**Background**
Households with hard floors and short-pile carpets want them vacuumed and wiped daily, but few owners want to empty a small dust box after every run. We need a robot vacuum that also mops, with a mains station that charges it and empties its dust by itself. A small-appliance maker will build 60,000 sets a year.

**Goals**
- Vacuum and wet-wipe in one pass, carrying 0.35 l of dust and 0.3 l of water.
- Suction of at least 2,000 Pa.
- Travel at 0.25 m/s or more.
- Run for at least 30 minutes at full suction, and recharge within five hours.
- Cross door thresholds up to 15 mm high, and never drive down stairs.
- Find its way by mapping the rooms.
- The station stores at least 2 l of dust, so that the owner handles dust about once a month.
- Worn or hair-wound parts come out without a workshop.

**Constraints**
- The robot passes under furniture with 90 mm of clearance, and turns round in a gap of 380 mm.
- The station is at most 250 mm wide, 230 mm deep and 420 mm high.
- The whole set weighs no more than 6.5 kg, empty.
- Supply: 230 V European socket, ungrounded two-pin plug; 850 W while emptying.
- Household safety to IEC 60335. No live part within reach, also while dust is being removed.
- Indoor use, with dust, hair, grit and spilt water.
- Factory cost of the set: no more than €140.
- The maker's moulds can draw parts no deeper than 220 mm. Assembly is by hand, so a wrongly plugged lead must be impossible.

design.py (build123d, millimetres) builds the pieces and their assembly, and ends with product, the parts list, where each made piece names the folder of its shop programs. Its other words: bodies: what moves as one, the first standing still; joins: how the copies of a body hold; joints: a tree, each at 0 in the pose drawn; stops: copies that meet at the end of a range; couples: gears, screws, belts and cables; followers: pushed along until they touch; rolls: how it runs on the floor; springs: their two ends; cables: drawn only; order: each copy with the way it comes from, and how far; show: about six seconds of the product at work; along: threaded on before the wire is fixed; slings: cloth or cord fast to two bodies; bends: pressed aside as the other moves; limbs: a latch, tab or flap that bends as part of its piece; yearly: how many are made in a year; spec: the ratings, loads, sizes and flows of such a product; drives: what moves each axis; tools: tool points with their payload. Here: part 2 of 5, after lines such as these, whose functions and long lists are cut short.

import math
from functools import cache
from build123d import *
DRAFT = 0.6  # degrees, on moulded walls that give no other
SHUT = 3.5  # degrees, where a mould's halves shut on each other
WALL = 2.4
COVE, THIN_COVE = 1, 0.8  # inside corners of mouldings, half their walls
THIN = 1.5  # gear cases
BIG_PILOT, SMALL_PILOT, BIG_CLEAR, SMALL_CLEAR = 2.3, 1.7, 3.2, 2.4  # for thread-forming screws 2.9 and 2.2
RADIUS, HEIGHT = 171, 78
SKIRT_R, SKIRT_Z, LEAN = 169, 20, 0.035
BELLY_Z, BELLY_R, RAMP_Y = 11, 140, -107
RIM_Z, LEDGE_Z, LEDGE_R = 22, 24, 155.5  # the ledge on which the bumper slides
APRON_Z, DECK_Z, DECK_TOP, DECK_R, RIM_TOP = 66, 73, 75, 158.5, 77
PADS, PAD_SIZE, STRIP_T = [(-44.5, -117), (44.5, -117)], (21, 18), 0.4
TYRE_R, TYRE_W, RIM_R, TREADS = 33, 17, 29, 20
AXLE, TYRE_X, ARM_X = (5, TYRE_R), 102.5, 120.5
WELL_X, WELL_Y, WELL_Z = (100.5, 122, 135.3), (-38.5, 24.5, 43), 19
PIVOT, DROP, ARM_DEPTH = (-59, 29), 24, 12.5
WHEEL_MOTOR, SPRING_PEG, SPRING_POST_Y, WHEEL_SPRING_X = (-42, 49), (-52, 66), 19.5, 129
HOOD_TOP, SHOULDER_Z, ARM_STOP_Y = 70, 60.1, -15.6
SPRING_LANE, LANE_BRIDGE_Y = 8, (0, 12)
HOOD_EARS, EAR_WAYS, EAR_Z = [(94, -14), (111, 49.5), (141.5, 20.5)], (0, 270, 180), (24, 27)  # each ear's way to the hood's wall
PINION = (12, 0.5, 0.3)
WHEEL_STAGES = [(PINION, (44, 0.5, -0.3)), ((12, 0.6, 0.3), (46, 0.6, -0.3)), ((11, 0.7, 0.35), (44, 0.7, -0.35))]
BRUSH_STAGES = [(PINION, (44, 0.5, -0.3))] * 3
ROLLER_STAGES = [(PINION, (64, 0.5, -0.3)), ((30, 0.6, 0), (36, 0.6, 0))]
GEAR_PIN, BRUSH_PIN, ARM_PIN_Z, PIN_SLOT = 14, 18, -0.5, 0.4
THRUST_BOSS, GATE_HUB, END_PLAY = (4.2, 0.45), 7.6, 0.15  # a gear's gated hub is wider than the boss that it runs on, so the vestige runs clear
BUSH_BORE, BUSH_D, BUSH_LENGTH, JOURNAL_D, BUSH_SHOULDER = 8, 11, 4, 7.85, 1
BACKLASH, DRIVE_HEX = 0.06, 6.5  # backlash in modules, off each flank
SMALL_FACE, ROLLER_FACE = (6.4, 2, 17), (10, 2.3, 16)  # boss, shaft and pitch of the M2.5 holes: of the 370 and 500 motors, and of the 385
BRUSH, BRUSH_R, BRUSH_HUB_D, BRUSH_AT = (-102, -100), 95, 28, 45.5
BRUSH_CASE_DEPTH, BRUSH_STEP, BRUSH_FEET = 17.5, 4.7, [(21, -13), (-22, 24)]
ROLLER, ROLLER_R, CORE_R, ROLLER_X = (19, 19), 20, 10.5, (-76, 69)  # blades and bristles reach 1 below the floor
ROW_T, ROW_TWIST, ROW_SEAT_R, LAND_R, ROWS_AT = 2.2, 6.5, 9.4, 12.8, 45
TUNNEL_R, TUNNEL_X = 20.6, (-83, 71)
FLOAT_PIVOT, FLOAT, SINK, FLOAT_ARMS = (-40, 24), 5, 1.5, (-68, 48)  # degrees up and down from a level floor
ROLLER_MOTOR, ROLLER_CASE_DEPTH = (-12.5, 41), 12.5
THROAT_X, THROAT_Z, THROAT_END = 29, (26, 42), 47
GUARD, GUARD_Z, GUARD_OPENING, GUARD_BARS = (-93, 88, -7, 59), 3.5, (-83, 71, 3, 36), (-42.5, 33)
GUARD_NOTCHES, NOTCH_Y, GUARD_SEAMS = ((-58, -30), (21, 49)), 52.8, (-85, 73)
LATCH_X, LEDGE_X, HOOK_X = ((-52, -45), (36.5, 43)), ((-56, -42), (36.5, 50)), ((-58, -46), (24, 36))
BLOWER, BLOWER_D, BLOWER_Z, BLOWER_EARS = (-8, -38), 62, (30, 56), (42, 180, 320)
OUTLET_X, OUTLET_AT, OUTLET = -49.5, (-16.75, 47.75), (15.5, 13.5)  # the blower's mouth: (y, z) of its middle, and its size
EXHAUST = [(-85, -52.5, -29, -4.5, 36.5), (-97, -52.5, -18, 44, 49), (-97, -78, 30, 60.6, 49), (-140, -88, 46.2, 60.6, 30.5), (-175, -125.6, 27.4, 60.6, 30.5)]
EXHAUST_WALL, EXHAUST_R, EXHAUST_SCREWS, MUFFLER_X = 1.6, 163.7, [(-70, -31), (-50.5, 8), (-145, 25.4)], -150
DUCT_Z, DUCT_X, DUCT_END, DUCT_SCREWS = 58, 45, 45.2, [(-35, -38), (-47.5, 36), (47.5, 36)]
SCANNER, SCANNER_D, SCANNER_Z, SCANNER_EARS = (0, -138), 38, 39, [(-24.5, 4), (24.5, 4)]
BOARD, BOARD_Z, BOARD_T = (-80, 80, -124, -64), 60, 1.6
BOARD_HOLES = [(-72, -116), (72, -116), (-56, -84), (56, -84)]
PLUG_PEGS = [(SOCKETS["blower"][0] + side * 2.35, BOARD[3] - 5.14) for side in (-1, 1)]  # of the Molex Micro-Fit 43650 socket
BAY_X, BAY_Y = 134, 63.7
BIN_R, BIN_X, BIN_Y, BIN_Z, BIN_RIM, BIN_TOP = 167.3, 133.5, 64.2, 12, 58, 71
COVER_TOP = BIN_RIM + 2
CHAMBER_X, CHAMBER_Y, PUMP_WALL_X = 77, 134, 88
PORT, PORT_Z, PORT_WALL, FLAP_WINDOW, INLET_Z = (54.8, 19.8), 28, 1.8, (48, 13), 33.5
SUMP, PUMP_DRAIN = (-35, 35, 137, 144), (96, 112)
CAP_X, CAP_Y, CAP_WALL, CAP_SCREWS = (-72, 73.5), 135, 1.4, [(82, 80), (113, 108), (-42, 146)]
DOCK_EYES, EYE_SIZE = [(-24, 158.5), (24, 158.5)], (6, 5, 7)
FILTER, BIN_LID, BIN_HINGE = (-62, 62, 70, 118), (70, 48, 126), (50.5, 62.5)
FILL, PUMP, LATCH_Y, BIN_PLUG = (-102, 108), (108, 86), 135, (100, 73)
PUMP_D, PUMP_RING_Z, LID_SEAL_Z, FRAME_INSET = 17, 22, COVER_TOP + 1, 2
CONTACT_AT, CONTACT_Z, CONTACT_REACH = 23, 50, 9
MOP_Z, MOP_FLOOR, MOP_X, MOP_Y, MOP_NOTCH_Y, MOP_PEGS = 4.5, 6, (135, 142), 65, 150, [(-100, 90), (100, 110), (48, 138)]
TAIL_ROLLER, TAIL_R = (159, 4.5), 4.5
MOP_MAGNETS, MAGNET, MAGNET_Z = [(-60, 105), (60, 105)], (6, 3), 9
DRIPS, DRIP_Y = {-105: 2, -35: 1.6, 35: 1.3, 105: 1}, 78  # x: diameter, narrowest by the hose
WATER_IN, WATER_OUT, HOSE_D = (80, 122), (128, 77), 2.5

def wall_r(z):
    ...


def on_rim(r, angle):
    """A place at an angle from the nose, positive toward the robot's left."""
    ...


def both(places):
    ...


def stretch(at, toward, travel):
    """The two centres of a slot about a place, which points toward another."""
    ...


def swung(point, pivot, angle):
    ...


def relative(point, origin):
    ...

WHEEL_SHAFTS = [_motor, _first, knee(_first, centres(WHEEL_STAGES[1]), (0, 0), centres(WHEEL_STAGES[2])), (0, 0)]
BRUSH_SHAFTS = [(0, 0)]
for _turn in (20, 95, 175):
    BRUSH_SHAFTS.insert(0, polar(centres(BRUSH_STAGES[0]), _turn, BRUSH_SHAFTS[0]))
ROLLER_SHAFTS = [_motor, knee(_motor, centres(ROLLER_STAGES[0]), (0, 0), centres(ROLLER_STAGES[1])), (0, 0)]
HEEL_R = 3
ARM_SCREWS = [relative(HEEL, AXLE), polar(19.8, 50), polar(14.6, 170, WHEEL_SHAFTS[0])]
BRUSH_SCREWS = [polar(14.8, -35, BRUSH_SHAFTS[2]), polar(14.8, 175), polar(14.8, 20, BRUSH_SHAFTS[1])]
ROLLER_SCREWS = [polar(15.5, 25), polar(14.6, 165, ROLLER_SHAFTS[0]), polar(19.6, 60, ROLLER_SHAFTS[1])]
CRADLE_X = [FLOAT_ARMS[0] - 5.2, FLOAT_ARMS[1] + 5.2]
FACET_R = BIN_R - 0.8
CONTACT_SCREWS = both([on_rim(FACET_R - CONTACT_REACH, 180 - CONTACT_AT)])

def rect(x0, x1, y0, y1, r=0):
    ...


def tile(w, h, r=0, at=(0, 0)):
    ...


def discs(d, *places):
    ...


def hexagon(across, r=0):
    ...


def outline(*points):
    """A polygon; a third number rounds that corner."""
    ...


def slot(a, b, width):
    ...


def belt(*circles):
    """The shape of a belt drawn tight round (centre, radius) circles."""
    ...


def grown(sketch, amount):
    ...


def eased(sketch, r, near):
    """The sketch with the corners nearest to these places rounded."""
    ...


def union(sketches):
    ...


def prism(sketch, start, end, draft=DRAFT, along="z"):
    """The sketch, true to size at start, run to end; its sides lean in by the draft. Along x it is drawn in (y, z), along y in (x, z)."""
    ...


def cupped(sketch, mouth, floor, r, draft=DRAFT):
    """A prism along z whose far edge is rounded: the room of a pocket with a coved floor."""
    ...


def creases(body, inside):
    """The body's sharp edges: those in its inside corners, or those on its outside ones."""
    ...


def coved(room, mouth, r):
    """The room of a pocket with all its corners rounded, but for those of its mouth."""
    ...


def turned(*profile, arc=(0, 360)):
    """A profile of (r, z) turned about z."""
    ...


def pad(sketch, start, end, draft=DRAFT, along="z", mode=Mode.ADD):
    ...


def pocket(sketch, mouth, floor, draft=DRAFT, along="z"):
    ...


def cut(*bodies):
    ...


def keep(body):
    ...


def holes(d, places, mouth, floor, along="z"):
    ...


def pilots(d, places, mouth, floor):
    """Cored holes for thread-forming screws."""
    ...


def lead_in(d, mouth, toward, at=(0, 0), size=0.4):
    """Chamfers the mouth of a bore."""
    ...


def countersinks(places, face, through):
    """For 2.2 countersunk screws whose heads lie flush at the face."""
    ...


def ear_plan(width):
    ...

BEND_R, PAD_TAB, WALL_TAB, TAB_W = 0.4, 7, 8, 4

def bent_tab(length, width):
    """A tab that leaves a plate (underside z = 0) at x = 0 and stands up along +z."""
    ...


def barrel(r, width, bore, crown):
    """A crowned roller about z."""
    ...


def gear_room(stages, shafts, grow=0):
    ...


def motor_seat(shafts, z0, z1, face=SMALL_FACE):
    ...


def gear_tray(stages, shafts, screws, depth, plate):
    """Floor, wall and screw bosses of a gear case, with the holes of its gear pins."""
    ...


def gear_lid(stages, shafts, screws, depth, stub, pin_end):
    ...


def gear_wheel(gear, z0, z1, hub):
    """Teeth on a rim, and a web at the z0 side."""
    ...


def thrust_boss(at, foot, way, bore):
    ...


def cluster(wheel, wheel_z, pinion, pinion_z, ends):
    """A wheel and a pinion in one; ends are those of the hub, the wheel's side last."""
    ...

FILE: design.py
@cache
def make_first_gear():
    return cluster(WHEEL_STAGES[0][1], (6.3, 2.3), WHEEL_STAGES[1][0], (6.3, 12.1), (ARM_DEPTH - END_PLAY, THIN + THRUST_BOSS[1] + END_PLAY))


@cache
def make_second_gear():
    return cluster(WHEEL_STAGES[1][1], (7.6, 11.9), WHEEL_STAGES[2][0], (7.6, 1.9), (THIN + END_PLAY, ARM_DEPTH - THRUST_BOSS[1] - END_PLAY))


BEARING_Z, HUB_SEAT = (-4.5, 0.5), -12.5


@cache
def make_wheel_gear():
    with BuildPart() as p:
        gear_wheel(WHEEL_STAGES[2][1], 2.2, 7.1, 7.4)
        pad(discs(12.4), 2.2, BEARING_Z[1], 0)
        pad(discs(10.02), BEARING_Z[1], BEARING_Z[0], 0)  # seat of the 6800 bearing
        pad(hexagon(DRIVE_HEX), BEARING_Z[0], HUB_SEAT + 0.2)
        pad(discs(7.2), 7.1, ARM_DEPTH - 0.3)
        pad(discs(6), ARM_DEPTH - 0.3, ARM_DEPTH + THIN, 0)
        pocket(discs(3.8), ARM_DEPTH + THIN, -2.6)
        pilots(BIG_PILOT, [(0, 0)], HUB_SEAT + 0.2, -4)
    return p.part


@cache
def make_left_arm():
    """The gear case that is the wheel's swing arm; its origin is the axle."""
    pivot, peg, motor = relative(PIVOT, AXLE), relative(SPRING_PEG, AXLE), WHEEL_SHAFTS[0]
    web = belt((pivot, 4.5), (ARM_SCREWS[0], HEEL_R - 0.4), (motor, 9)) + belt((peg, 3.6), (motor, 9))
    ribs, struts = slot(ARM_SCREWS[0], WHEEL_SHAFTS[1], 1.6) + slot(peg, motor, 1.6), slot(pivot, ARM_SCREWS[0], 2) + slot(pivot, motor, 2)
    with BuildPart() as p:
        gear_tray(WHEEL_STAGES, WHEEL_SHAFTS, ARM_SCREWS, ARM_DEPTH, web + slot(ARM_SCREWS[0], WHEEL_SHAFTS[1], 5))
        for plan, top, draft in ((ribs, 4.5, 1.5), (struts, ARM_DEPTH - 1.5, 0.8)):  # the struts tie the pivot's boss to the case
            pad(plan - gear_room(WHEEL_STAGES, WHEEL_SHAFTS, 0.8) - discs(3, ARM_SCREWS[0]), THIN, top, draft)
        pad(discs(3.5, *WHEEL_SHAFTS[1:3]), 0, ARM_PIN_Z - 0.8, 0)  # these close the holes of the gear pins
        holes(1.97, WHEEL_SHAFTS[1:3], 0, ARM_PIN_Z)
        thrust_boss(WHEEL_SHAFTS[1], THIN, 1, 1.97)
        pad(discs(8.4, pivot), THIN, ARM_DEPTH + THIN)
        pad(discs(4, peg), THIN, ARM_DEPTH - 0.1)
        pad(discs(5.8, peg), THIN, 7.2)
        pocket(discs(2.4, peg), 0, 5)
        holes(3.94, [pivot], 0, 8)
        pocket(discs(4.8, pivot), ARM_DEPTH + THIN, 8)
        pad(discs(23), 0, BEARING_Z[0] - 1.5)
        fillet([e for e in p.edges().filter_by(GeomType.CIRCLE) if abs(e.radius - 23 / 2) < 0.001], THIN_COVE)
        holes(19.1, [(0, 0)], BEARING_Z[0] + 3, BEARING_Z[0])  # seat of the 6800 bearing
        pocket(discs(19.7), THIN, BEARING_Z[0] + 3, 5)
        holes(16, [(0, 0)], BEARING_Z[0], BEARING_Z[0] - 1.5)
        motor_seat(WHEEL_SHAFTS, 0, THIN)
    return p.part


def mirrored(piece, plane):
    with BuildPart() as p:
        add(piece)
        mirror(about=plane, mode=Mode.REPLACE)
    return p.part


@cache
def make_right_arm():
    return mirrored(make_left_arm(), Plane.XZ)


@cache
def make_left_arm_cover():
    with BuildPart() as p:
        gear_lid(WHEEL_STAGES, WHEEL_SHAFTS, ARM_SCREWS, ARM_DEPTH, 6, ARM_PIN_Z + GEAR_PIN)
        pad(slot(ARM_SCREWS[0], WHEEL_SHAFTS[1], 5) - discs(4.6, ARM_SCREWS[0], WHEEL_SHAFTS[1]), ARM_DEPTH, ARM_DEPTH + THIN, 0)
        pocket(slot(*stretch(*WHEEL_SHAFTS[1:3], PIN_SLOT), 2.05), ARM_DEPTH, ARM_PIN_Z + GEAR_PIN, 0)  # the second pin locates the cover, and the first only clocks it
        thrust_boss(WHEEL_SHAFTS[2], ARM_DEPTH, -1, 2.05)
    return p.part


@cache
def make_right_arm_cover():
    return mirrored(make_left_arm_cover(), Plane.XZ)


HUB_Z = (TYRE_X - ARM_X, TYRE_X + TYRE_W - ARM_X)


def hub_body():
    return prism(discs(2 * RIM_R), HUB_Z[1], HUB_Z[0], 1.2)


@cache
def make_wheel_hub():
    with BuildPart() as p:
        add(hub_body())
        spokes = prism(union(Rot(0, 0, 60 * k) * rect(5, RIM_R, -0.8, 0.8) for k in range(6)), HUB_Z[0] + 1, -8, 1)
        boss = prism(discs(11.6), HUB_Z[0] + 1, BEARING_Z[0])
        cut(coved(prism(discs(2 * RIM_R - 3.8), HUB_Z[1], HUB_Z[0] + 2, 1.2) - spokes - boss, HUB_Z[1], COVE))
        pocket(hexagon(DRIVE_HEX + 0.1), BEARING_Z[0], HUB_SEAT)
        pocket(discs(7), HUB_Z[0], HUB_SEAT - 2)
        holes(BIG_CLEAR, [(0, 0)], HUB_SEAT - 2, HUB_SEAT)
    return p.part


@cache
def make_tyre():
    """Two staggered rows of tread blocks."""
    middle, pitch = sum(HUB_Z) / 2, 360 / TREADS
    with BuildPart() as p:
        for end, turn in zip(HUB_Z, (pitch / 4, -pitch / 4)):
            grooves = union(Rot(0, 0, turn + pitch * (k + 0.5)) * rect(TYRE_R - 1.8, TYRE_R + 2, -1.6, 1.6) for k in range(TREADS))
            pad(discs(2 * TYRE_R) - grooves, middle, end, 1)
        cut(hub_body())
    return p.part


def hood_box(inset):
    (x0, x1, x2), (_, y1, y2), front = WELL_X, WELL_Y, PIVOT[0] - 1
    tall = prism(rect(x0 - 2 + inset, x1 + 2 - inset, front + inset, y2 + 2 - inset, 3.5 - inset), WELL_Z, HOOD_TOP - inset)
    return tall + prism(rect(x1 - 1.6, x2 + 2 - inset, front - 2 + inset, y1 + 2 - inset), WELL_Z, SHOULDER_Z + 2 - inset)


def hood_notches():
    """Room for the motor, and for the cradles of the pivot."""
    return [prism(rect(90, 104, PIVOT[0] + 3.5, -21), WELL_Z, 63), prism(rect(90, 145, -70, -45), WELL_Z, PIVOT[1] + 2.1)]


def peg_window():
    return prism(rect(WHEEL_SPRING_X - 3.4, WHEEL_SPRING_X + 4.6, SPRING_POST_Y - 2.2, SPRING_POST_Y + 2.2), SHOULDER_Z - 1, SPRING_PEG[1])


def hood_slot():
    return prism(rect(ARM_X - 1.2, WELL_X[2], -70, ARM_STOP_Y), WELL_Z, HOOD_TOP)


def spring_lane():
    """The spring sinks into this slot of the hood's shoulder as the wheel drops."""
    return prism(rect(WHEEL_SPRING_X - SPRING_LANE / 2, WHEEL_SPRING_X + SPRING_LANE / 2, ARM_STOP_Y - 2, SPRING_POST_Y - 2.1), SHOULDER_Z, SHOULDER_Z + 2, -SHUT)


@cache
def make_left_hood():
    with BuildPart() as p:
        add(hood_box(0))
        pad(ear_plan(9.6), *EAR_Z, 0)
        for at, way in list(zip(HOOD_EARS, EAR_WAYS))[::2]:  # gussets on the two ears that the wheel's load lifts
            cheeks = prism(rect(-1, 7, 3.1, 4.7) + rect(-1, 7, -4.7, -3.1), EAR_Z[1], EAR_Z[1] + 13)
            add(Pos(*at) * Rot(0, 0, way) * (cheeks & prism(outline((0, EAR_Z[1]), (6, EAR_Z[1]), (6, EAR_Z[1] + 12)), -6, 6, 0, "y")))
        cut(hood_box(2))
        cut(*hood_notches())
        cut(hood_slot())
        pad(rect(WELL_X[1] + 1, WELL_X[2], *LANE_BRIDGE_Y), SHOULDER_Z, SHOULDER_Z - 2)  # ties the outer wall in, under the spring
        cut(spring_lane())
        pad(rect(WELL_X[1] + 1, WHEEL_SPRING_X - 3, SPRING_POST_Y - 2.1, SPRING_POST_Y + 2.1), SHOULDER_Z + 1, SPRING_PEG[1])
        cut(peg_window())
        pad(discs(4, (SPRING_POST_Y, SPRING_PEG[1])), WELL_X[1] + 1, WHEEL_SPRING_X + 4, 0, "x")  # carries the spring's rear eye
        pad(rect(WHEEL_SPRING_X + 5.3, WHEEL_SPRING_X + 6.8, SPRING_POST_Y - 2, SPRING_POST_Y + 3), SHOULDER_Z + 1, SPRING_PEG[1] + 2)  # and this keeps it on
        holes(BIG_CLEAR, HOOD_EARS, *EAR_Z)
    return p.part


@cache
def make_right_hood():
    return mirrored(make_left_hood(), Plane.YZ)


WHEEL_SPRING_Y, WHEEL_SPRING_D, WHEEL_WIRE = (SPRING_PEG[0] - 2.3, SPRING_POST_Y + 2.4), 6.5, 0.7


@cache
def make_wheel_spring():
    """An extension spring with an eye at each end."""
    length, eye = WHEEL_SPRING_Y[1] - WHEEL_SPRING_Y[0], (WHEEL_SPRING_D - WHEEL_WIRE) / 2
    with BuildPart() as p:
        pad(discs(WHEEL_SPRING_D) - discs(WHEEL_SPRING_D - 2 * WHEEL_WIRE), 2 * eye - 0.3, length - 2 * eye + 0.3, 0)
        for z, foot in ((eye, 2 * eye), (length - eye, length - 2 * eye)):
            pad(discs(WHEEL_SPRING_D, (0, z)) + tile(2 * eye, 0.6, 0, (0, foot)) - discs(WHEEL_SPRING_D - 2 * WHEEL_WIRE, (0, z)), -0.3, 0.3, 0, "y")
        keep(prism(tile(9, 9), 0, length, 0))
    return p.part


# ---------------------------------------------------------------- side brush; z = 0 is the underside of its gear case
BRUSH_SEAT, BRUSH_HUB_TOP = -12, -4.3


@cache
def make_brush_case():
    feet = union(slot(at, toward, 6.4) for at, toward in zip(BRUSH_FEET, (BRUSH_SHAFTS[2], BRUSH_SHAFTS[0])))
    with BuildPart() as p:
        gear_tray(BRUSH_STAGES, BRUSH_SHAFTS, BRUSH_SCREWS, BRUSH_CASE_DEPTH, feet)
        pad(discs(4.8, BRUSH_SHAFTS[1]) - discs(2.1, BRUSH_SHAFTS[1]), THIN, THIN + BRUSH_STEP)
        pad(discs(BUSH_D + 3), 0, -3, 0)
        pad(discs(3.5, BRUSH_SHAFTS[1]), 0, -1.2, 0)  # closes this pin's hole; the chassis closes the other
        pocket(discs(BUSH_D - 0.01), THIN, THIN - BUSH_LENGTH)
        holes(BUSH_BORE + 1, [(0, 0)], 0, -3)
        lead_in(BUSH_D, THIN, 0, size=0.3)
        holes(SMALL_CLEAR, BRUSH_FEET, 0, THIN)
    return p.part


@cache
def make_brush_cover():
    with BuildPart() as p:
        gear_lid(BRUSH_STAGES, BRUSH_SHAFTS, BRUSH_SCREWS, BRUSH_CASE_DEPTH, 3.8, BRUSH_PIN)
        for at, z in ((BRUSH_SHAFTS[2], 10.4), (BRUSH_SHAFTS[1], 10.4 + BRUSH_STEP)):
            pad(discs(4.6, at) - discs(2.05, at), BRUSH_CASE_DEPTH, z)
        pocket(slot(*stretch(*BRUSH_SHAFTS[1:3], PIN_SLOT), 2.05), 10.4 + BRUSH_STEP, BRUSH_PIN, 0)  # the second pin locates the cover, and the first only clocks it
        motor_seat(BRUSH_SHAFTS, BRUSH_CASE_DEPTH, BRUSH_CASE_DEPTH + THIN)
    return p.part


@cache
def make_brush_gear():
    return cluster(BRUSH_STAGES[0][1], (6.4, 10), PINION, (6.4, 1.9), (THIN + END_PLAY, 10.25))


@cache
def make_brush_spindle():
    with BuildPart() as p:
        gear_wheel(BRUSH_STAGES[2][1], 2, 5.8, 4)
        pad(discs(12), 2, THIN + 0.1, 0)
        pad(discs(JOURNAL_D), THIN + 0.1, BRUSH_HUB_TOP + 0.2, 0)
        pad(hexagon(DRIVE_HEX), BRUSH_HUB_TOP + 0.2, BRUSH_SEAT)
        pad(discs(3.98), 5.8, BRUSH_CASE_DEPTH - 0.3)
        pad(discs(3.74), BRUSH_CASE_DEPTH - 0.3, BRUSH_CASE_DEPTH + THIN - 0.2, 0)
        pilots(BIG_PILOT, [(0, 0)], BRUSH_SEAT, 1)
    return p.part


@cache
def make_felt_seal():
    with BuildPart() as p:
        pad(discs(16) - discs(JOURNAL_D - 0.25), 0, 1, 0)
    return p.part


ARM_Z, TUFT_ROOT, TUFT_Z = (6.3, 10.2), (17, 27), (6.6, 9)  # longer arms would strike a threshold before the caster has raised the nose


def on_arms(sketch):
    return union(Rot(0, 0, BRUSH_AT + 120 * k) * sketch for k in range(3))


def tuft_seats():
    """The inner half of each tuft's socket, which is cored from above; the outer half is cored from below."""
    return prism(on_arms(rect(TUFT_ROOT[0], sum(TUFT_ROOT) / 2, -1.5, 1.5)), ARM_Z[1], TUFT_Z[0], 0)


@cache
def make_side_brush():
    """Hub and three arms, z from the floor."""
    top, seat, r = LEDGE_Z + BRUSH_HUB_TOP, LEDGE_Z + BRUSH_SEAT, BRUSH_HUB_D / 2
    with BuildPart() as p:
        add(turned((0, 5.3), (r - 4, 5.3), (r, ARM_Z[1] - 1), (r, ARM_Z[1]), (r - 0.2, top), (0, top)))
        cut(turned((5.4, top), (r - 1.9, top), (r - 2.1, ARM_Z[1]), (r - 4.8, 7.3), (5.6, 7.3)))
        pad(on_arms(outline((r - 2, -2.3), (TUFT_ROOT[0], -2.6), (TUFT_ROOT[0], 2.6), (r - 2, 2.3))), ARM_Z[1], ARM_Z[0])
        pad(on_arms(rect(TUFT_ROOT[0] - 1.2, TUFT_ROOT[1], -2.8, 2.8)), ARM_Z[1], TUFT_Z[0] - 1.2)
        pocket(on_arms(rect(sum(TUFT_ROOT) / 2, TUFT_ROOT[1] + 1, -1.5, 1.5)), TUFT_Z[0] - 1.2, TUFT_Z[1], 0)
        cut(tuft_seats())
        pocket(hexagon(DRIVE_HEX + 0.1), top, seat)
        pocket(discs(7), 5.3, seat - 2)
        holes(BIG_CLEAR, [(0, 0)], seat - 2, seat)
    return p.part


@cache
def make_tuft():
    """Nylon bristles that fan out and sweep down. They are drawn as they lie on the floor, which bends their tips up by 4."""
    z = TUFT_Z[0]
    rows = [(TUFT_ROOT[1], 3, z, 2.4), (48, 3.4, z - 1.2, 2.4), (64, 5, 2.4, 2.2), (80, 9.5, 0.2, 1.8), (BRUSH_R, 17, 0, 1.2)]  # radius, width, underside, height
    with BuildPart() as p:
        for r, w, low, h in rows:
            with BuildSketch(Plane.YZ.offset(r)):
                with Locations((0, low + h / 2)):
                    Rectangle(w, h)
        loft(ruled=True)
        pad(rect(*TUFT_ROOT, -1.5, 1.5), *TUFT_Z, 0)
        pocket(union(outline((74, y * 0.3), (BRUSH_R + 1, y - 0.35), (BRUSH_R + 1, y + 0.35)) for y in (-5.4, -1.8, 1.8, 5.4)), 0, 6, 0)
    return p.part


# ================================================================ roller unit
LEDGE_TOP, TUNNEL_FOOT = FLOAT_PIVOT[1] + 3, GUARD_Z + 2
TUNNEL_OUT, CATCH_Y, HOOK_Y, HOOK_Z = TUNNEL_R + 2.4, 54.2, -5.1, TUNNEL_FOOT + 2
TUNNEL_HALF = math.sqrt(TUNNEL_OUT**2 - (FLOAT_PIVOT[1] - ROLLER[1]) ** 2)
BARB, BARB_Y, THROAT_GATE = 0.6, THROAT_END - 2, (0, 36)
DRIVER_REACH, BLOCK_END = 5, 12.8  # without the guard, the roller slides off its driver and drops out


def tunnel_room():
    (y, z), x0, x1 = ROLLER, TUNNEL_X[0], TUNNEL_X[1] + 30
    section = (discs(2 * TUNNEL_R, ROLLER) & rect(-50, 80, z, 80)) + outline((y - TUNNEL_R, z), (y + TUNNEL_R, z), (y + TUNNEL_R + 0.2, 0), (y - TUNNEL_R - 0.2, 0))
    return prism(section, x0 - 2, x1, 0, "x") & prism(rect(x0 - 0.2, x1 + 5, -50, 80), 0, 45, 0.55)


def throat_bore(end=THROAT_END):
    return prism(rect(-THROAT_X, THROAT_X, *THROAT_Z, 3), end, ROLLER[0] + 2, DRAFT, "y")


def bearing_notch():
    return prism(rect(TUNNEL_X[0] - 6, TUNNEL_X[0] + 1, ROLLER[0] - 7.2, ROLLER[0] + 7.2), 0, FLOAT_PIVOT[1], 0)


def hook_ledges(front=HOOK_Y):
    return union(rect(a, b, front, ROLLER[0] - TUNNEL_R - 0.6) for a, b in HOOK_X)


@cache
def make_roller_housing():
    (y, z), part, (x0, x1) = ROLLER, FLOAT_PIVOT[1], TUNNEL_X
    plan = rect(x0 - 2.4, x1 + 5, y - TUNNEL_HALF, y + TUNNEL_HALF)
    with BuildPart() as p:
        add(prism(discs(2 * TUNNEL_OUT, ROLLER), x0 - 5, x1, 0, "x") & prism(rect(x0 - 2.4, x1 + 5, -9, 47), part, 45))
        add(prism(plan, part, TUNNEL_FOOT) - prism(rect(x1, 99, -50, 80), 0, 45, 0))
        pad(rect(-THROAT_X - 2, THROAT_X + 2, y, THROAT_END), part, THROAT_Z[1] + 2)
        for z, way in ((THROAT_Z[0] - 2, -1), (THROAT_Z[1] + 2, 1)):  # barbs for the boot
            barb = outline((BARB_Y, z - way), (BARB_Y, z + way * BARB), (BARB_Y + 0.4, z + way * BARB), (THROAT_END - 0.3, z), (THROAT_END - 0.3, z - way))
            pad(barb, 1 - THROAT_X, THROAT_X - 1, 0, "x")
        pad(discs(5, THROAT_GATE), THROAT_Z[1] + 2, THROAT_Z[1] + 2 + BARB, 0)  # seat of the sprue
        # ledges for the guard's latches and hooks, and the arms on which it floats
        pad(union(rect(a, b, y + 15, CATCH_Y) for a, b in LEDGE_X), part, LEDGE_TOP, 0)
        pad(hook_ledges(), TUNNEL_FOOT, HOOK_Z, 0)
        pad(hook_ledges(y - TUNNEL_HALF - 0.25), HOOK_Z, part + 1)
        arms = union(rect(x - 2, x + 2, FLOAT_PIVOT[0] - 3, y - 18) for x in FLOAT_ARMS)
        pad(arms, part, part + 2.8, 0)
        pad(arms, part, part - 3, 0)
        for arm, cradle in zip(FLOAT_ARMS, CRADLE_X):
            pad(discs(4, FLOAT_PIVOT), arm, cradle + math.copysign(2.6, cradle), 0, "x")
        cut(tunnel_room())
        cut(throat_bore())
        cut(bearing_notch())
    return p.part


BOOT_FLANGE = (BAY_Y - WALL - 1.2, BAY_Y - WALL)
BOOT_FOLDS = [*[(THROAT_END + 1 + 2 * k, 5 * (k % 2)) for k in range(6)], (BOOT_FLANGE[0], 0), (BOOT_FLANGE[1], 0), (BIN_Y + 0.7, 2.3)]  # (y, flare)

def bellows(fold=0, lip=0):
    """The bore, or the outside, which stands off it by so much at the folds and at the lip."""
    flares = [(y, flare + (fold if y < BOOT_FLANGE[1] else lip)) for y, flare in BOOT_FOLDS]
    sections = [Plane.XZ.offset(-y) * rect(-THROAT_X - g, THROAT_X + g, THROAT_Z[0] - g, THROAT_Z[1] + g, 3 + g) for y, g in flares]
    return Solid.make_loft([section.face().outer_wire() for section in sections], ruled=True)


def boot_bore():
    collar = rect(-THROAT_X - 1.8, THROAT_X + 1.8, THROAT_Z[0] - 1.8, THROAT_Z[1] + 1.8)
    groove = rect(-THROAT_X, THROAT_X, THROAT_Z[0] - 2 - BARB, THROAT_Z[1] + 2 + BARB)
    neck = prism(rect(-THROAT_X, THROAT_X, *THROAT_Z, 3), THROAT_END, THROAT_END + 1, 0, "y")
    return prism(collar, THROAT_END - 4.5, THROAT_END, 0, "y") + prism(groove, BARB_Y - 0.1, THROAT_END, 0, "y") + neck + bellows()


@cache
def make_throat_boot():
    """Its collar is stretched over the barbs of the floating throat, its flange lies on the chassis and its lip on the bin.
    The three folds, of 30 Shore A, are 0.8 thick and 32 long when spread: they follow the throat with about 0.5 N a millimetre."""
    with BuildPart() as p:
        pad(rect(-THROAT_X - 3.4, THROAT_X + 3.4, THROAT_Z[0] - 3.8, THROAT_Z[1] + 3.8, 1.4), THROAT_END - 4.5, THROAT_END + 1, 0, "y")
        add(bellows(2.2, 1.6))
        pad(rect(-THROAT_X - 10, THROAT_X + 10, THROAT_Z[0] - 3.2, THROAT_Z[1] + 3.2, 2), *BOOT_FLANGE, 0, "y")
        cut(boot_bore())
    return p.part


@cache
def make_roller_case():
    """Its floor closes the tunnel's left end; its origin is the roller's axis."""
    end = discs(2 * TUNNEL_OUT) + rect(-TUNNEL_OUT + 0.5, TUNNEL_OUT - 0.5, -25, 0)
    with BuildPart() as p:
        gear_tray(ROLLER_STAGES, ROLLER_SHAFTS, ROLLER_SCREWS, ROLLER_CASE_DEPTH, end)
        keep(prism(rect(-60, 60, TUNNEL_FOOT - ROLLER[1], 60), 0, 20))
        pad(discs(BUSH_D + 3.4), THIN, BUSH_SHOULDER + BUSH_LENGTH, 2)
        pocket(discs(BUSH_D - 0.01), BUSH_SHOULDER + BUSH_LENGTH, BUSH_SHOULDER)
        holes(BUSH_BORE + 1, [(0, 0)], 0, BUSH_SHOULDER)
        lead_in(BUSH_D, BUSH_SHOULDER + BUSH_LENGTH, 0, size=0.3)
        pad(discs(4, ROLLER_SHAFTS[1]) & discs(2 * TUNNEL_R - 0.2), 0, -1.2, 0)  # closes the gear pin's hole
        pad((discs(2 * TUNNEL_R - 0.2) - discs(2 * TUNNEL_R - 2.4)) & (rect(-30, 30, 0, 30) - rect(-30, -9, 8, 30)), 0, -1.2, 0)  # locates it in the tunnel
        motor_seat(ROLLER_SHAFTS, 0, THIN, ROLLER_FACE)
    return p.part


@cache
def make_roller_cover():
    with BuildPart() as p:
        gear_lid(ROLLER_STAGES, ROLLER_SHAFTS, ROLLER_SCREWS, ROLLER_CASE_DEPTH, 4, GEAR_PIN)
        thrust_boss(ROLLER_SHAFTS[1], ROLLER_CASE_DEPTH, -1, 2.05)
        keep(prism(rect(-60, 60, TUNNEL_FOOT - ROLLER[1], 60), 0, 20, 0))
    return p.part


@cache
def make_roller_gear():
    return cluster(ROLLER_STAGES[0][1], (7.8, 11.8), ROLLER_STAGES[1][0], (7.8, 2), (THIN + END_PLAY, ROLLER_CASE_DEPTH - THRUST_BOSS[1] - END_PLAY))


@cache
def make_roller_driver():
    with BuildPart() as p:
        gear_wheel(ROLLER_STAGES[1][1], 7.2, 2.1, 5)
        pad(discs(BUSH_D - 0.6), 6, BUSH_SHOULDER + BUSH_LENGTH + 0.1, 0)
        pad(discs(JOURNAL_D), BUSH_SHOULDER + BUSH_LENGTH + 0.1, -0.3, 0)
        pad(hexagon(DRIVE_HEX, THIN_COVE), -0.3, -DRIVER_REACH)
        pad(discs(4.9), 7.2, ROLLER_CASE_DEPTH - 0.2)
        pad(discs(4), ROLLER_CASE_DEPTH - 0.2, ROLLER_CASE_DEPTH + THIN, 0)
        pocket(discs(3), -DRIVER_REACH, 7)
    return p.part


# the roller's pieces lie along z, about its middle; +z is the driven end
ROLLER_HALF, ROLLER_MID, ROLLER_PIN_Z = (ROLLER_X[1] - ROLLER_X[0]) / 2, sum(ROLLER_X) / 2, -4.5
CORE_BORE, CAP_RIM = 16, 3


def roller_disc(r):
    return prism(discs(2 * r), -ROLLER_HALF, ROLLER_HALF, 0)


def row_plan(thick):
    """A row as seen from its tips, in (x, z)."""
    half, t = ROLLER_HALF + 1, thick / 2
    return outline((-ROW_TWIST - t, -half), (ROW_TWIST - t, 0), (-ROW_TWIST - t, half), (-ROW_TWIST + t, half), (ROW_TWIST + t, 0), (-ROW_TWIST + t, -half))


@cache
def make_roller_core():
    """Each row stands 3.4 deep in a groove between two lands, which take its bending."""
    lands = prism(row_plan(ROW_T + 2.9), 2, LAND_R + 1, DRAFT, "y") & roller_disc(LAND_R)
    groove = prism(row_plan(ROW_T + 0.1), LAND_R + 0.2, 3, DRAFT, "y") - roller_disc(ROW_SEAT_R)
    with BuildPart() as p:
        add(roller_disc(CORE_R))
        with PolarLocations(0, 4):
            add(lands)
        with PolarLocations(0, 4):
            cut(groove)
        for side in (-1, 1):
            pocket(discs(CORE_BORE), side * ROLLER_HALF, side)
    return p.part


def roller_plug():
    pad(discs(2 * LAND_R + 2.8), 0, 1.5, 0)
    pad(discs(2 * LAND_R + 2.8) - discs(2 * LAND_R + 0.2), 0, -CAP_RIM, 0)  # shuts the rows' ends in their grooves
    pad(discs(CORE_BORE - 0.04), 0, -8, 1.2)


@cache
def make_drive_cap():
    with BuildPart() as p:
        roller_plug()
        cut(cupped(hexagon(DRIVE_HEX + 0.25, THIN_COVE), 1.5, -6.2, 0.55))
        cut(cupped(discs(CORE_BORE - 3) - discs(9.8), -8, -0.3, 0.55, 1.5))
    return p.part


@cache
def make_idle_cap():
    with BuildPart() as p:
        roller_plug()
        pocket(discs(CORE_BORE - 3.6) - discs(5.8), -8, -0.3, 1.5)
        pad(discs(7), 1.5, 2.6, 0)
        holes(2.95, [(0, 0)], 2.6, ROLLER_PIN_Z)
        lead_in(2.95, 2.6, 0, size=0.3)
        pocket(discs(2.2), -8, ROLLER_PIN_Z, 0)
    return p.part


@cache
def make_roller_bearing():
    """Slides up into the notch of the tunnel's end, and stands on the guard; z as on the idle cap."""
    with BuildPart() as p:
        pad(rect(-7, 7, TUNNEL_FOOT - ROLLER[1], FLOAT_PIVOT[1] - ROLLER[1], 1), 2.8, BLOCK_END)
        holes(3.2, [(0, 0)], 2.8, BLOCK_END - 1)
        lead_in(3.2, 2.8, BLOCK_END)
        pocket(rect(-5.2, 5.2, -11.7, 0, 1) - discs(6.6), BLOCK_END, 4.6, 1.5)
    return p.part


def chevron():
    """One row of the roller, standing along +y, cut down to its foot at the guard's bars and under the rims of the caps."""
    bars = [(x - ROLLER_MID, 2.5) for x in GUARD_BARS] + [(side * ROLLER_HALF, CAP_RIM + 0.3) for side in (-1, 1)]
    gaps = [prism(discs(50) - discs(2 * LAND_R), z - half, z + half, 0) for z, half in bars]
    return (prism(row_plan(ROW_T), 4, ROLLER_R + 1, 0, "y") & roller_disc(ROLLER_R)) - roller_disc(ROW_SEAT_R) - gaps


@cache
def make_roller_blade():
    with BuildPart() as p:
        add(chevron())
    return p.part


@cache
def make_bristle_strip():
    with BuildPart() as p:
        add(chevron())
        pocket(union(rect(-20, 20, z - 0.6, z + 0.6) for z in range(-65, 66, 5)), 12.8, 25, 0, "y")
    return p.part


LATCH_T, LATCH_BARB, TORSION_BAR, GUARD_TOP = 2, 0.8, (6, 2.5), BELLY_Z + 1  # the bar's length and height
LATCH_ROOT = CATCH_Y + 0.3
UNDER_BARB = [(LATCH_ROOT, GUARD_TOP), (CATCH_Y + 0.1, LEDGE_TOP + 0.1), (CATCH_Y + 0.1 - LATCH_BARB, LEDGE_TOP + 0.1)]  # (y, z)


def latch_notches():
    return prism(union(rect(a, b, NOTCH_Y, GUARD[3] + 5) for a, b in GUARD_NOTCHES), GUARD_Z, GUARD_TOP)


def guard_seam():
    (x0, x1), front, rear = GUARD_SEAMS, GUARD_OPENING[2] - 2, GUARD[3] + 2
    return prism(rect(x0 - 0.5, x1 + 0.5, front - 0.5, rear, 1.5) - rect(x0 + 0.5, x1 - 0.5, front + 0.5, rear + 2), GUARD_Z, GUARD_Z + 0.3, 0)


def hook_windows():
    """The guard's two hooks are formed through these"""
    return prism(union(rect(a, b, HOOK_Y - 0.2, HOOK_Y + 1.3) for a, b in HOOK_X), GUARD_Z, HOOK_Z + 0.2, 0)


@cache
def make_roller_guard():
    """It hooks on in front and swings shut. Each latch is a rocker on two torsion bars, with a square barb: 8 N forward on its tab frees it."""
    (x0, x1, y0, y1), plan, rear = GUARD, rect(*GUARD, 5), ROLLER[0] + TUNNEL_HALF
    within = rect(x0 + 2, x1 - 2, HOOK_Y - 0.2, y1 - 2, 3) - union(rect(a - 2, b + 2, NOTCH_Y - 1.6, y1) for a, b in GUARD_NOTCHES)
    hook = outline((HOOK_Y - 1, HOOK_Z + 0.2), (HOOK_Y + 1.15, HOOK_Z + 0.2), (HOOK_Y + 1.15, HOOK_Z + 1.6), (HOOK_Y - 1, HOOK_Z + 3.4))
    latch = outline(*UNDER_BARB, (CATCH_Y + 0.1 - LATCH_BARB, LEDGE_TOP + 1), (CATCH_Y + 0.6, LEDGE_TOP + 3.6), (CATCH_Y + 1.6, LEDGE_TOP + 3.6), (LATCH_ROOT + LATCH_T, GUARD_TOP))
    with BuildPart() as p:
        pad(plan, GUARD_Z, TUNNEL_FOOT, 0)
        pad(plan - within, TUNNEL_FOOT, GUARD_TOP)
        pad(rect(x0 + 1, ROLLER_X[0] - BLOCK_END - 0.2, ROLLER[0] - 8.8, ROLLER[0] + 8.8), TUNNEL_FOOT, GUARD_TOP)  # keeps the roller on its driver
        ends = (TUNNEL_X[0] - 2.4, TUNNEL_X[1] + THIN + 0.2)
        pad(rect(ends[0] - 1.5, ends[1] + 1.5, rear - 5, rear + 1.8) - rect(*ends, 0, rear + 0.3), TUNNEL_FOOT, TUNNEL_FOOT + 2.5, 0)  # locates it, and keeps it on its hooks
        pocket(rect(*GUARD_OPENING, 2) - union(rect(x - 1.5, x + 1.5, -10, 60) for x in GUARD_BARS), GUARD_Z, TUNNEL_FOOT, 0)
        cut(guard_seam(), latch_notches())
        cut(hook_windows())
        for a, b in HOOK_X:
            pad(hook, a + 0.3, b - 0.3, 0, "x")
        pad(union(rect(a + TORSION_BAR[0], b - TORSION_BAR[0], LATCH_ROOT, LATCH_ROOT + LATCH_T) for a, b in GUARD_NOTCHES), GUARD_TOP, GUARD_Z)
        pad(union(rect(a - 1, b + 1, LATCH_ROOT + 0.1, LATCH_ROOT + LATCH_T - 0.1) for a, b in GUARD_NOTCHES), GUARD_TOP - TORSION_BAR[1], GUARD_TOP, 0)
        for a, b in LATCH_X:
            add(prism(latch, a, b, 0, "x") & prism(rect(a + 0.1, b - 0.1, CATCH_Y - 5, CATCH_Y + 5), GUARD_TOP, LEDGE_TOP + 4))
    return p.part


LIP_X, LIP_SECTION = (GUARD_OPENING[0] + 2, GUARD_OPENING[1] - 2), [(0, 0), (0, -GUARD_Z), (1, -GUARD_Z), (1, -1), (7, -1), (7, 0)]


@cache
def make_guard_lip():
    """A rubber scraper behind the opening, which keeps grit and air from passing under the guard. The roller unit rides on it and on its brush."""
    with BuildPart() as p:
        pad(outline(*LIP_SECTION), *LIP_X, 0, "x")
    return p.part


STRAP = (6, 21, 0.8)


@cache
def make_pivot_strap():
    with BuildPart() as p:
        pad(tile(*STRAP[:2], 2.5), 0, STRAP[2], 0)
        holes(SMALL_CLEAR, [(0, -7), (0, 7)], 0, STRAP[2])
    return p.part


# ================================================================ air and board
def duct_plan(inset=0, end=DUCT_END):
    plan = belt((BLOWER, 25 - inset), ((-DUCT_X + 12, 20), 12 - inset), ((DUCT_X - 12, 20), 12 - inset), ((-DUCT_X + 12, 90), 12 - inset), ((DUCT_X - 12, 90), 12 - inset))
    return plan & rect(-99, 99, -99, end)


FLOAT_STOP_Z = swung(ROLLER, FLOAT_PIVOT, FLOAT)[1] + TUNNEL_OUT


@cache
def make_air_duct():
    with BuildPart() as p:
        pad(duct_plan() + discs(6.4, *DUCT_SCREWS), DUCT_Z, DECK_Z)
        pocket(duct_plan(2, DUCT_END + 9), DECK_Z, DUCT_Z + 2)
        holes(34, [BLOWER], DUCT_Z, DUCT_Z + 2)
        pad(tile(1.8, 12, 0, (-38, ROLLER[0])), DUCT_Z, FLOAT_STOP_Z)  # the roller housing's upper stop
        pilots(SMALL_PILOT, DUCT_SCREWS, DECK_Z, DUCT_Z + 3)
    return p.part


def cut_sheet(sketch, thickness):
    with BuildPart() as p:
        pad(sketch, 0, thickness, 0)
    return p.part


@cache
def make_blower_gasket():
    return cut_sheet(discs(46) - discs(34), 3)


@cache
def make_duct_gasket():
    return cut_sheet(tile(2 * DUCT_X + 4, DECK_Z - DUCT_Z, 1) - tile(2 * DUCT_X - 4, DECK_Z - DUCT_Z - 8, 1), 4)


def exhaust_body(inset=0):
    with BuildPart() as p:
        for x0, x1, y0, y1, floor in EXHAUST:
            pad(rect(x0 + inset, x1 - inset, y0 + inset, y1 - inset), DECK_Z, floor + inset)
    return p.part


def exhaust_room():
    return coved(exhaust_body(EXHAUST_WALL), DECK_Z, THIN_COVE)


def exhaust_inlet():
    return prism(tile(*OUTLET, 1, OUTLET_AT), OUTLET_X + 10, EXHAUST[0][1] - EXHAUST_WALL - 0.6, 0, "x")


@cache
def make_exhaust_duct():
    """A trough under the deck, which leads the blower's air over the roller and behind the right wheel to the vents."""
    with BuildPart() as p:
        add(exhaust_body())
        fillet(creases(p.part, True), THIN_COVE)
        pad(discs(6.4, *EXHAUST_SCREWS), DECK_Z, DECK_Z - 9)
        cut(exhaust_room())
        keep(prism(discs(2 * EXHAUST_R), DECK_Z, RIM_Z))
        cut(exhaust_inlet())
        pilots(SMALL_PILOT, EXHAUST_SCREWS, DECK_Z, DECK_Z - 7)
    return p.part


@cache
def make_outlet_gasket():
    return cut_sheet(tile(OUTLET[0] + 8.5, OUTLET[1] + 8.5, 2) - tile(*OUTLET, 1), 4.5)


@cache
def make_muffler():
    """Open foam across the duct's mouth, where the air has slowed to a sixth of its speed at the blower."""
    _, _, y0, y1, floor = EXHAUST[-1]
    return cut_sheet(tile(y1 - y0 - 2 * EXHAUST_WALL, DECK_Z - floor - EXHAUST_WALL, 1), 6)


@cache
def make_battery_pad():
    return cut_sheet(tile(25, 16, 2), 2)


def board_outline():
    return rect(*BOARD, 3) - rect(-22, 22, -140, SCANNER[1] + SCANNER_D / 2 + 2, 3)


@cache
def make_main_board():
    with BuildPart() as p:
        pad(board_outline(), 0, BOARD_T, 0)
        holes(SMALL_CLEAR, BOARD_HOLES, 0, BOARD_T)
        holes(3, PLUG_PEGS, 0, BOARD_T)
    return p.part


def bin_plan(inset=0, half=BIN_X):
    plan = discs(2 * (BIN_R - inset)) & rect(-half + inset, half - inset, BIN_Y + inset, 200)
    facets = union(Rot(0, 0, side * CONTACT_AT) * rect(-30, 30, FACET_R - inset, 180) for side in (-1, 1))
    return eased(plan, 4 - inset, both([(half, BIN_Y), (half, 100)])) - facets


def chamber_plan(inset):
    x, y = CHAMBER_X - inset, CHAMBER_Y - inset
    return outline((-x, BIN_Y + 2, 3), (x, BIN_Y + 2, 3), (x, y, 45 - inset), (-x, y, 45 - inset))


def tank_plan(inset=0):
    """The water's room: between the outer wall, the dust chamber and the pump's room."""
    plan = (bin_plan(2 + inset) & rect(-200, PUMP_WALL_X - inset, 0, 200)) - chamber_plan(0.3 - inset) - rect(0.3 - CHAMBER_X - inset, 200, 0, 75 + inset)
    return eased(plan, 2 - inset, [(-CHAMBER_X, BIN_Y), (CHAMBER_X, 75), (PUMP_WALL_X, 75), (PUMP_WALL_X, 139)])


PORT_WALL_Y, PORT_FLOOR = CHAMBER_Y - 0.3, PORT_Z - PORT[1] / 2 - PORT_WALL


def port_bore():
    return prism(tile(*PORT, 2.4, (0, PORT_Z)), BIN_R + 1, PORT_WALL_Y, DRAFT, "y")


FLAP_STUDS, FLAP_HINGE = [(-15, FLAP_WINDOW[1] / 2 + 2), (15, FLAP_WINDOW[1] / 2 + 2)], 4


def flap_openings(z):
    return tile(FLAP_WINDOW[0], FLAP_WINDOW[1] - 1.5, 2, (0, z - 0.75)) + discs(2, *[(x, z + dz - 1.2) for x, dz in FLAP_STUDS])


def sump():
    return prism(rect(*SUMP, 1), BIN_Z, PORT_FLOOR)


def tail_seats():
    """Open below, with a throat 0.2 narrower than the pin. The slit above lets each lug spread as the pin snaps in."""
    y, z = TAIL_ROLLER
    throat = outline((y - 0.9, z), (y - 0.9, 3), (y - 1.6, 1.9), (y + 1.6, 1.9), (y + 0.9, 3), (y + 0.9, z))
    return discs(2.02, TAIL_ROLLER) + throat + rect(y - 0.5, y + 0.5, z, z + 8.5)


@cache
def make_bin():
    """A dust chamber of 0.35 l, the tank of 0.3 l round it and a dry room for the pump.
    The emptying duct is moulded in one with it; the water passes under the duct by the sump."""
    floor, half = BIN_Z + 2, PORT[0] / 2 + PORT_WALL
    facet = math.degrees(math.acos((FACET_R - 2) / (BIN_R - 2)))
    facet_ends = both([on_rim(BIN_R - 2, 180 - CONTACT_AT + way * facet) for way in (-1, 1)])
    with BuildPart() as p:
        pad(bin_plan(), BIN_RIM, BIN_Z)
        tank = prism(eased(tank_plan(), 10, facet_ends), BIN_RIM, floor) - prism(rect(-half - 0.3, half + 0.3, CHAMBER_Y - 2, 180), floor, PORT_Z + PORT[1] / 2 + PORT_WALL)
        dry = (bin_plan(2) & rect(PUMP_WALL_X + 1.7, 200, 0, 200)) + rect(CHAMBER_X + 1.4, PUMP_WALL_X, BIN_Y + 2, 73.3)
        for room in (prism(chamber_plan(2), BIN_RIM, floor), tank, prism(dry, BIN_RIM, floor)):
            cut(coved(room, BIN_RIM, COVE))
        cut(sump())
        pocket(rect(-PORT[0] / 2, PORT[0] / 2, SUMP[3] + 3.5, 200) & bin_plan(2), BIN_Z, PORT_FLOOR)
        pad(discs(24, PUMP), floor, floor + 11)
        pocket(discs(PUMP_D + 0.5, PUMP), floor + 11, floor)
        pocket(discs(PUMP_D + 3.3, PUMP), floor + 11, PUMP_RING_Z - 1)  # squeezes the O-ring that carries the pump
        lead_in(PUMP_D + 3.3, floor + 11, floor, PUMP)
        holes(HOSE_D + 0.1, [WATER_OUT], BIN_Z, floor)
        holes(3, [PUMP_DRAIN], BIN_Z, floor)
        pad(discs(4, *MOP_PEGS), BIN_Z, MOP_FLOOR + 1)
        pad(discs(MAGNET[0] + 3, *MOP_MAGNETS) - discs(MAGNET[0] + 0.15, *MOP_MAGNETS), BIN_Z, MAGNET_Z, 0)
        pad(union(rect(side * 3.2, side * 7.1, TAIL_ROLLER[0] - 3.5, TAIL_ROLLER[0] + 3.5) for side in (-1, 1)), PORT_FLOOR, TAIL_ROLLER[1] - 2.5)
        pocket(tail_seats(), -8, 8, 0, "x")
        cut(port_bore())
        pocket(flap_openings(PORT_Z), CHAMBER_Y - 4, CHAMBER_Y + 2, 0, "y")
        pocket(flap_openings(INLET_Z), BIN_Y - 1, BIN_Y + 4, 0, "y")
    return p.part


FLAPS = [(BIN_Y + 2.3, INLET_Z), (PORT_WALL_Y, PORT_Z)]


@cache
def make_sump_plate():
    """Welded flat on the bin's underside, 1.5 from the horn. Its energy director, 0.4 high round the tongue, is drawn melted down"""
    with BuildPart() as p:
        pad(grown(rect(*SUMP, 1), 2.5), BIN_Z, BIN_Z - 1.5, 0)
        pad(grown(rect(*SUMP, 1), -0.1), BIN_Z, BIN_Z + 0.8, 0)
    return p.part


@cache
def make_flap():
    """Hangs by two headed studs; air from -y swings it open on its thin hinge."""
    studs = [(x, z - 1.2) for x, z in FLAP_STUDS]
    with BuildPart() as p:
        pad(tile(FLAP_WINDOW[0] + 4, FLAP_WINDOW[1] + 4.6, 2.5, (0, 0.2)), 0, 1, 0, "y")
        pocket(tile(60, 2, 0, (0, FLAP_HINGE)), 1, 0.55, 30, "y")
        pad(discs(2, *studs), 0, -2.15, 0, "y")
        pad(discs(3, *studs), -2.15, -3.3, 30, "y")
    return p.part


LATCH_SEAT, LATCH_LEAF, BARB_TOP, LUG_TOP = COVER_TOP + 5.5, 1.4, BIN_TOP + 3.7, BIN_HINGE[1] + 2.6
LATCH_SCREWS = both([(4, LATCH_Y + 3)])


@cache
def make_tank_cover():
    """Welded on all the bin's walls. The energy director, 0.4 high beside the tongue, is drawn melted down"""
    half, front, _ = BIN_LID
    plan = bin_plan(0, BAY_X + 2) - union(Rot(0, 0, side * CONTACT_AT) * rect(-3.5, 3.5, FACET_R - 0.3, 180) for side in (-1, 1))
    gaps = rect(-13, 13, 150, 180) + union(Rot(0, 0, side * CONTACT_AT) * rect(-3.5, 3.5, 150, 180) for side in (-1, 1))
    screws = [*CONTACT_SCREWS, BIN_PLUG]
    with BuildPart() as p:
        pad(plan + rect(-half - 6, half + 6, front, BIN_Y + 5), BIN_RIM, COVER_TOP, 0)
        pad((bin_plan() - bin_plan(2) - gaps) & rect(-BIN_X + 3, BIN_X - 3, 95, 200), COVER_TOP, BIN_TOP)
        pad(union(rect(side * (half + 0.3), side * (half + 4.3), front + 0.3, front + 6) for side in (-1, 1)), COVER_TOP, LUG_TOP)
        holes(1.97, [BIN_HINGE], -half - 7, half + 7, "x")
        pad(tank_plan(0.1) - tank_plan(1.3), BIN_RIM, BIN_RIM - 1.2, 0)  # tongue for the weld, all round the water
        pad(discs(5.6, *LATCH_SCREWS) + rect(-7, 7, LATCH_Y + 4.6, LATCH_Y + 6.6), COVER_TOP, LATCH_SEAT)
        pad(discs(5.4, *CAP_SCREWS), COVER_TOP, BIN_TOP - CAP_WALL)
        pad(union(tile(EYE_SIZE[0] + 2.6, EYE_SIZE[1] + 1.4, 0, (x, y - 0.7)) - tile(EYE_SIZE[0] + 0.2, EYE_SIZE[1] + 1.2, 0, (x, y + 0.5)) for x, y in DOCK_EYES), COVER_TOP, COVER_TOP + 2.5, 0)
        pocket(union(rect(x - 2, x + 2, y + 3.5, 180) for x, y in DOCK_EYES), BIN_TOP, COVER_TOP + 2)  # the docking receivers look through these
        pad(discs(5, *screws), BIN_RIM, BIN_RIM - 6)
        pilots(SMALL_PILOT, screws, COVER_TOP, BIN_RIM - 4.8)
        pilots(SMALL_PILOT, LATCH_SCREWS, LATCH_SEAT, COVER_TOP - 0.4)
        pilots(SMALL_PILOT, CAP_SCREWS, BIN_TOP - CAP_WALL, COVER_TOP)
        pocket(filter_plan(0), BIN_RIM, COVER_TOP, 0)
        holes(16, [FILL], BIN_RIM, COVER_TOP)
        holes(5, [WATER_IN], BIN_RIM, COVER_TOP)
        holes(HOSE_D + 0.1, [WATER_OUT], BIN_RIM, COVER_TOP)
        holes(PUMP_D + 1, [PUMP], BIN_RIM, COVER_TOP)
    return p.part


def cap_body(inset=0):
    """A wing over the pump and a band behind the lid, which ducks under the latch; the room inside is open toward the cover's rear wall."""
    (x0, x1), edge = CAP_X, bin_plan(2.2 + 0.1 * bool(inset))
    plan = rect(x1 + inset, BIN_X - 2.2 - inset, BIN_Y + 2.3 + inset, 200) + rect(x0 + inset, x1 + 9, CAP_Y + inset, 200) - rect(-14 - inset, 14 + inset, 0, 200)
    neck = rect(-15 - 2 * inset, 15 + 2 * inset, LATCH_Y + 7.2 + inset, LATCH_Y + 14 - inset)
    return prism(plan & edge, COVER_TOP, BIN_TOP - inset) + prism(neck, COVER_TOP, COVER_TOP + 4 - inset)


def cap_room():
    rear = prism((bin_plan(1.5) - bin_plan(3.9)) & (rect(CAP_X[0] + CAP_WALL, BIN_X, 100, 200) - rect(-14 - CAP_WALL, 14 + CAP_WALL, 0, 200)), COVER_TOP, BIN_TOP - CAP_WALL)
    return cap_body(CAP_WALL) + rear + prism(tile(18.6, 6, 0, (BIN_PLUG[0], BIN_Y + 3)), COVER_TOP, COVER_TOP + 6.3)


@cache
def make_bin_cap():
    """Covers the pump, its hoses, the docking receivers and all leads."""
    with BuildPart() as p:
        add(cap_body())
        cut(cap_room())
        countersinks(CAP_SCREWS, BIN_TOP, BIN_TOP - CAP_WALL)
    return p.part


def filter_plan(inset):
    x0, x1, y0, y1 = FILTER
    return rect(x0 + inset, x1 - inset, y0 + inset, y1 - inset, 6 - inset)


FRAME_TOP = COVER_TOP + 1.4


@cache
def make_filter_frame():
    floor = COVER_TOP - 9
    with BuildPart() as p:
        pad(filter_plan(-3), COVER_TOP, FRAME_TOP, 0)
        pad(filter_plan(FRAME_INSET), COVER_TOP, floor)
        pocket(filter_plan(FRAME_INSET + 1.4), FRAME_TOP, floor + 1.4)
        pocket(union(tile(36, 36, 3, (x, sum(FILTER[2:]) / 2)) for x in (-38.5, 0, 38.5)), floor, floor + 1.4, 0)
    return p.part


@cache
def make_filter_seal():
    return cut_sheet(filter_plan(FRAME_INSET - 3) - filter_plan(FRAME_INSET), 3)


def bin_lid_plan(inset=0, front=BIN_LID[1]):
    half, rear = BIN_LID[0] - inset, BIN_LID[2] - inset
    return outline((-half, front), (half, front), (half, rear, 10 - inset), (-half, rear, 10 - inset))


LID_SEAL_Y = BIN_HINGE[0] + 4


@cache
def make_bin_lid_seal():
    return cut_sheet(bin_lid_plan(-0.6, LID_SEAL_Y) - bin_lid_plan(2.6), 1.5)


def bin_lid_outlet():
    return prism(rect(-DUCT_X + 2, DUCT_X - 2, BIN_LID[1] - 3, BIN_LID[1] + 4), COVER_TOP, BIN_TOP - 1.8, 0)


@cache
def make_bin_lid():
    half, front, rear = BIN_LID
    y, z = BIN_HINGE
    with BuildPart() as p:
        pad(bin_lid_plan(), z, BIN_TOP)
        pad(bin_lid_plan(), z, COVER_TOP, 0)
        pocket(outline((-half + 6, front + 3), (half - 6, front + 3), (half - 6, y + 4), (half - 1.8, y + 4), (half - 1.8, rear - 1.8, 8), (1.8 - half, rear - 1.8, 8), (1.8 - half, y + 4), (6 - half, y + 4)), COVER_TOP, BIN_TOP - 1.8)
        pocket(rect(front - 1, y, COVER_TOP - 1, z) - discs(5, BIN_HINGE), -half, half, 0, "x")
        pocket(rect(-half - 1, half + 1, LID_SEAL_Y, rear + 1), COVER_TOP, LID_SEAL_Z, 0)
        pad(union(tile(7, 1.4, 0, (side * (FILTER[1] + 3), at)) for side in (-1, 1) for at in (FILTER[2] + 10, FILTER[3] - 10)), BIN_TOP - 1, FRAME_TOP + 0.1)  # these hold the filter down
        cut(bin_lid_outlet())
        for side in (-1, 1):
            holes(2.2, [BIN_HINGE], side * (half + 1), side * (half - 4.5), "x")
        pad(rect(-12, 12, rear - 1, rear + 4, 1), z, z + 1.8, 0)  # finger tab
    return p.part


@cache
def make_bin_latch():
    """A leaf whose barbs stand 3.2 deep behind the upper housing's rim; pressing its end down frees the bin.
    Above the rim's edge the barbs fall back along the arc on which they swing, so they hold the bin on its seals with 0.2 of play."""
    z, top, edge = LATCH_SEAT, LATCH_SEAT + LATCH_LEAF, wall_r(DECK_Z) - WALL - 0.4
    with BuildPart() as p:
        pad(rect(-7, 7, LATCH_Y - 0.5, 158) + rect(-12, 12, 156, RADIUS - 1, 2), z, top, 0)
        for x in (-10, 10):
            barb = outline((edge - 6.6, top), (edge, top), (edge - 0.1, BIN_TOP + 0.5), (edge - 1.7, BARB_TOP), (edge - 2.2, BARB_TOP), (edge - 5.2, BIN_TOP - 0.5))
            add(prism(barb, x - 2, x + 2, 0, "x") & prism(rect(x - 1, x + 1, 150, 170), top, BARB_TOP + 1))
        holes(SMALL_CLEAR, LATCH_SCREWS, z, top)
    return p.part


@cache
def make_fill_plug():
    with BuildPart() as p:
        pad(slot((-10, 0), (10, 0), 24), 0, 2, 0)
        add(turned((0, 0), (8.3, 0), (8.3, -2.1), (8.8, -2.6), (7.8, -5), (0, -5)))  # the bead stands under the cover
        pocket(discs(12), -5, 0, 1)
        holes(1.3, [(0, 0)], 0, 2)  # vent
    return p.part


BIN_CONTACT, BIN_CONTACT_TAIL, BIN_STEM = (26, 8), 13, COVER_TOP - CONTACT_Z - BEND_R


@cache
def make_bin_contact():
    """Its face lies in z = 0; the stem runs along +x and is bent over the tank's cover."""
    with BuildPart() as p:
        pad(tile(*BIN_CONTACT[::-1], 2) + rect(0, BIN_STEM, -3, 3), 0, STRIP_T, 0)
        with Locations((BIN_STEM, 0)):
            add(bent_tab(BIN_CONTACT_TAIL, 6))
        holes(SMALL_CLEAR, [(0, CONTACT_REACH + STRIP_T)], BIN_STEM, BIN_STEM + 2, "x")
    return p.part


def mop_plan(inset=0, front=MOP_Y):
    lobes = eased(discs(2 * (SKIRT_R - inset)) & rect(-MOP_X[1] + inset, MOP_X[1] - inset, MOP_Y + 9 + inset, 200), 12 - inset, both([(MOP_X[1], MOP_Y), (MOP_X[1], 92)])[2:])
    notch = outline((-27 - inset, MOP_NOTCH_Y - inset, 6), (27 + inset, MOP_NOTCH_Y - inset, 6), (45 + inset, 175), (-45 - inset, 175))
    return lobes + rect(-MOP_X[0] + inset, MOP_X[0] - inset, front, 90, 2) - notch


@cache
def make_mop_plate():
    top = BIN_Z - 0.2
    with BuildPart() as p:
        pad(mop_plan(), MOP_Z, top)
        pocket(mop_plan(2, MOP_Y + 2), top, MOP_FLOOR)
        tongue = outline((-16, MOP_NOTCH_Y - 1), (16, MOP_NOTCH_Y - 1), (12, TAIL_ROLLER[0] + 3, 1.5), (-12, TAIL_ROLLER[0] + 3, 1.5))
        pad(tongue - rect(-7.6, 7.6, TAIL_ROLLER[0] - TAIL_R - 0.7, 180), MOP_Z, MOP_FLOOR + 0.5, 0)  # round the rear roller
        pad(discs(7.6, *MOP_PEGS), MOP_Z + 1, BIN_Z)
        pocket(discs(4.5, *MOP_PEGS), BIN_Z, MOP_FLOOR)
        pad(discs(MAGNET[0] + 3, *MOP_MAGNETS) - discs(MAGNET[0] + 0.15, *MOP_MAGNETS), MOP_FLOOR, MAGNET_Z, 0)
        pad(rect(-131, 131, 73, 83, 4) - rect(-129.5, 129.5, 74.5, 81.5, 2.5), MOP_Z + 1, MOP_FLOOR + 3)  # gutter that spreads the water
        for x, d in DRIPS.items():
            holes(d, [(x, DRIP_Y)], MOP_Z, MOP_FLOOR)
    return p.part


@cache
def make_mop_cloth():
    """Its pile is 0.5 thicker than the room under the plate, and so presses on the floor."""
    return cut_sheet(mop_plan(2, MOP_Y + 6), MOP_Z + 0.5)

@cache
def make_tail_roller():
    return barrel(TAIL_R, 6, 2.1, 0.8)
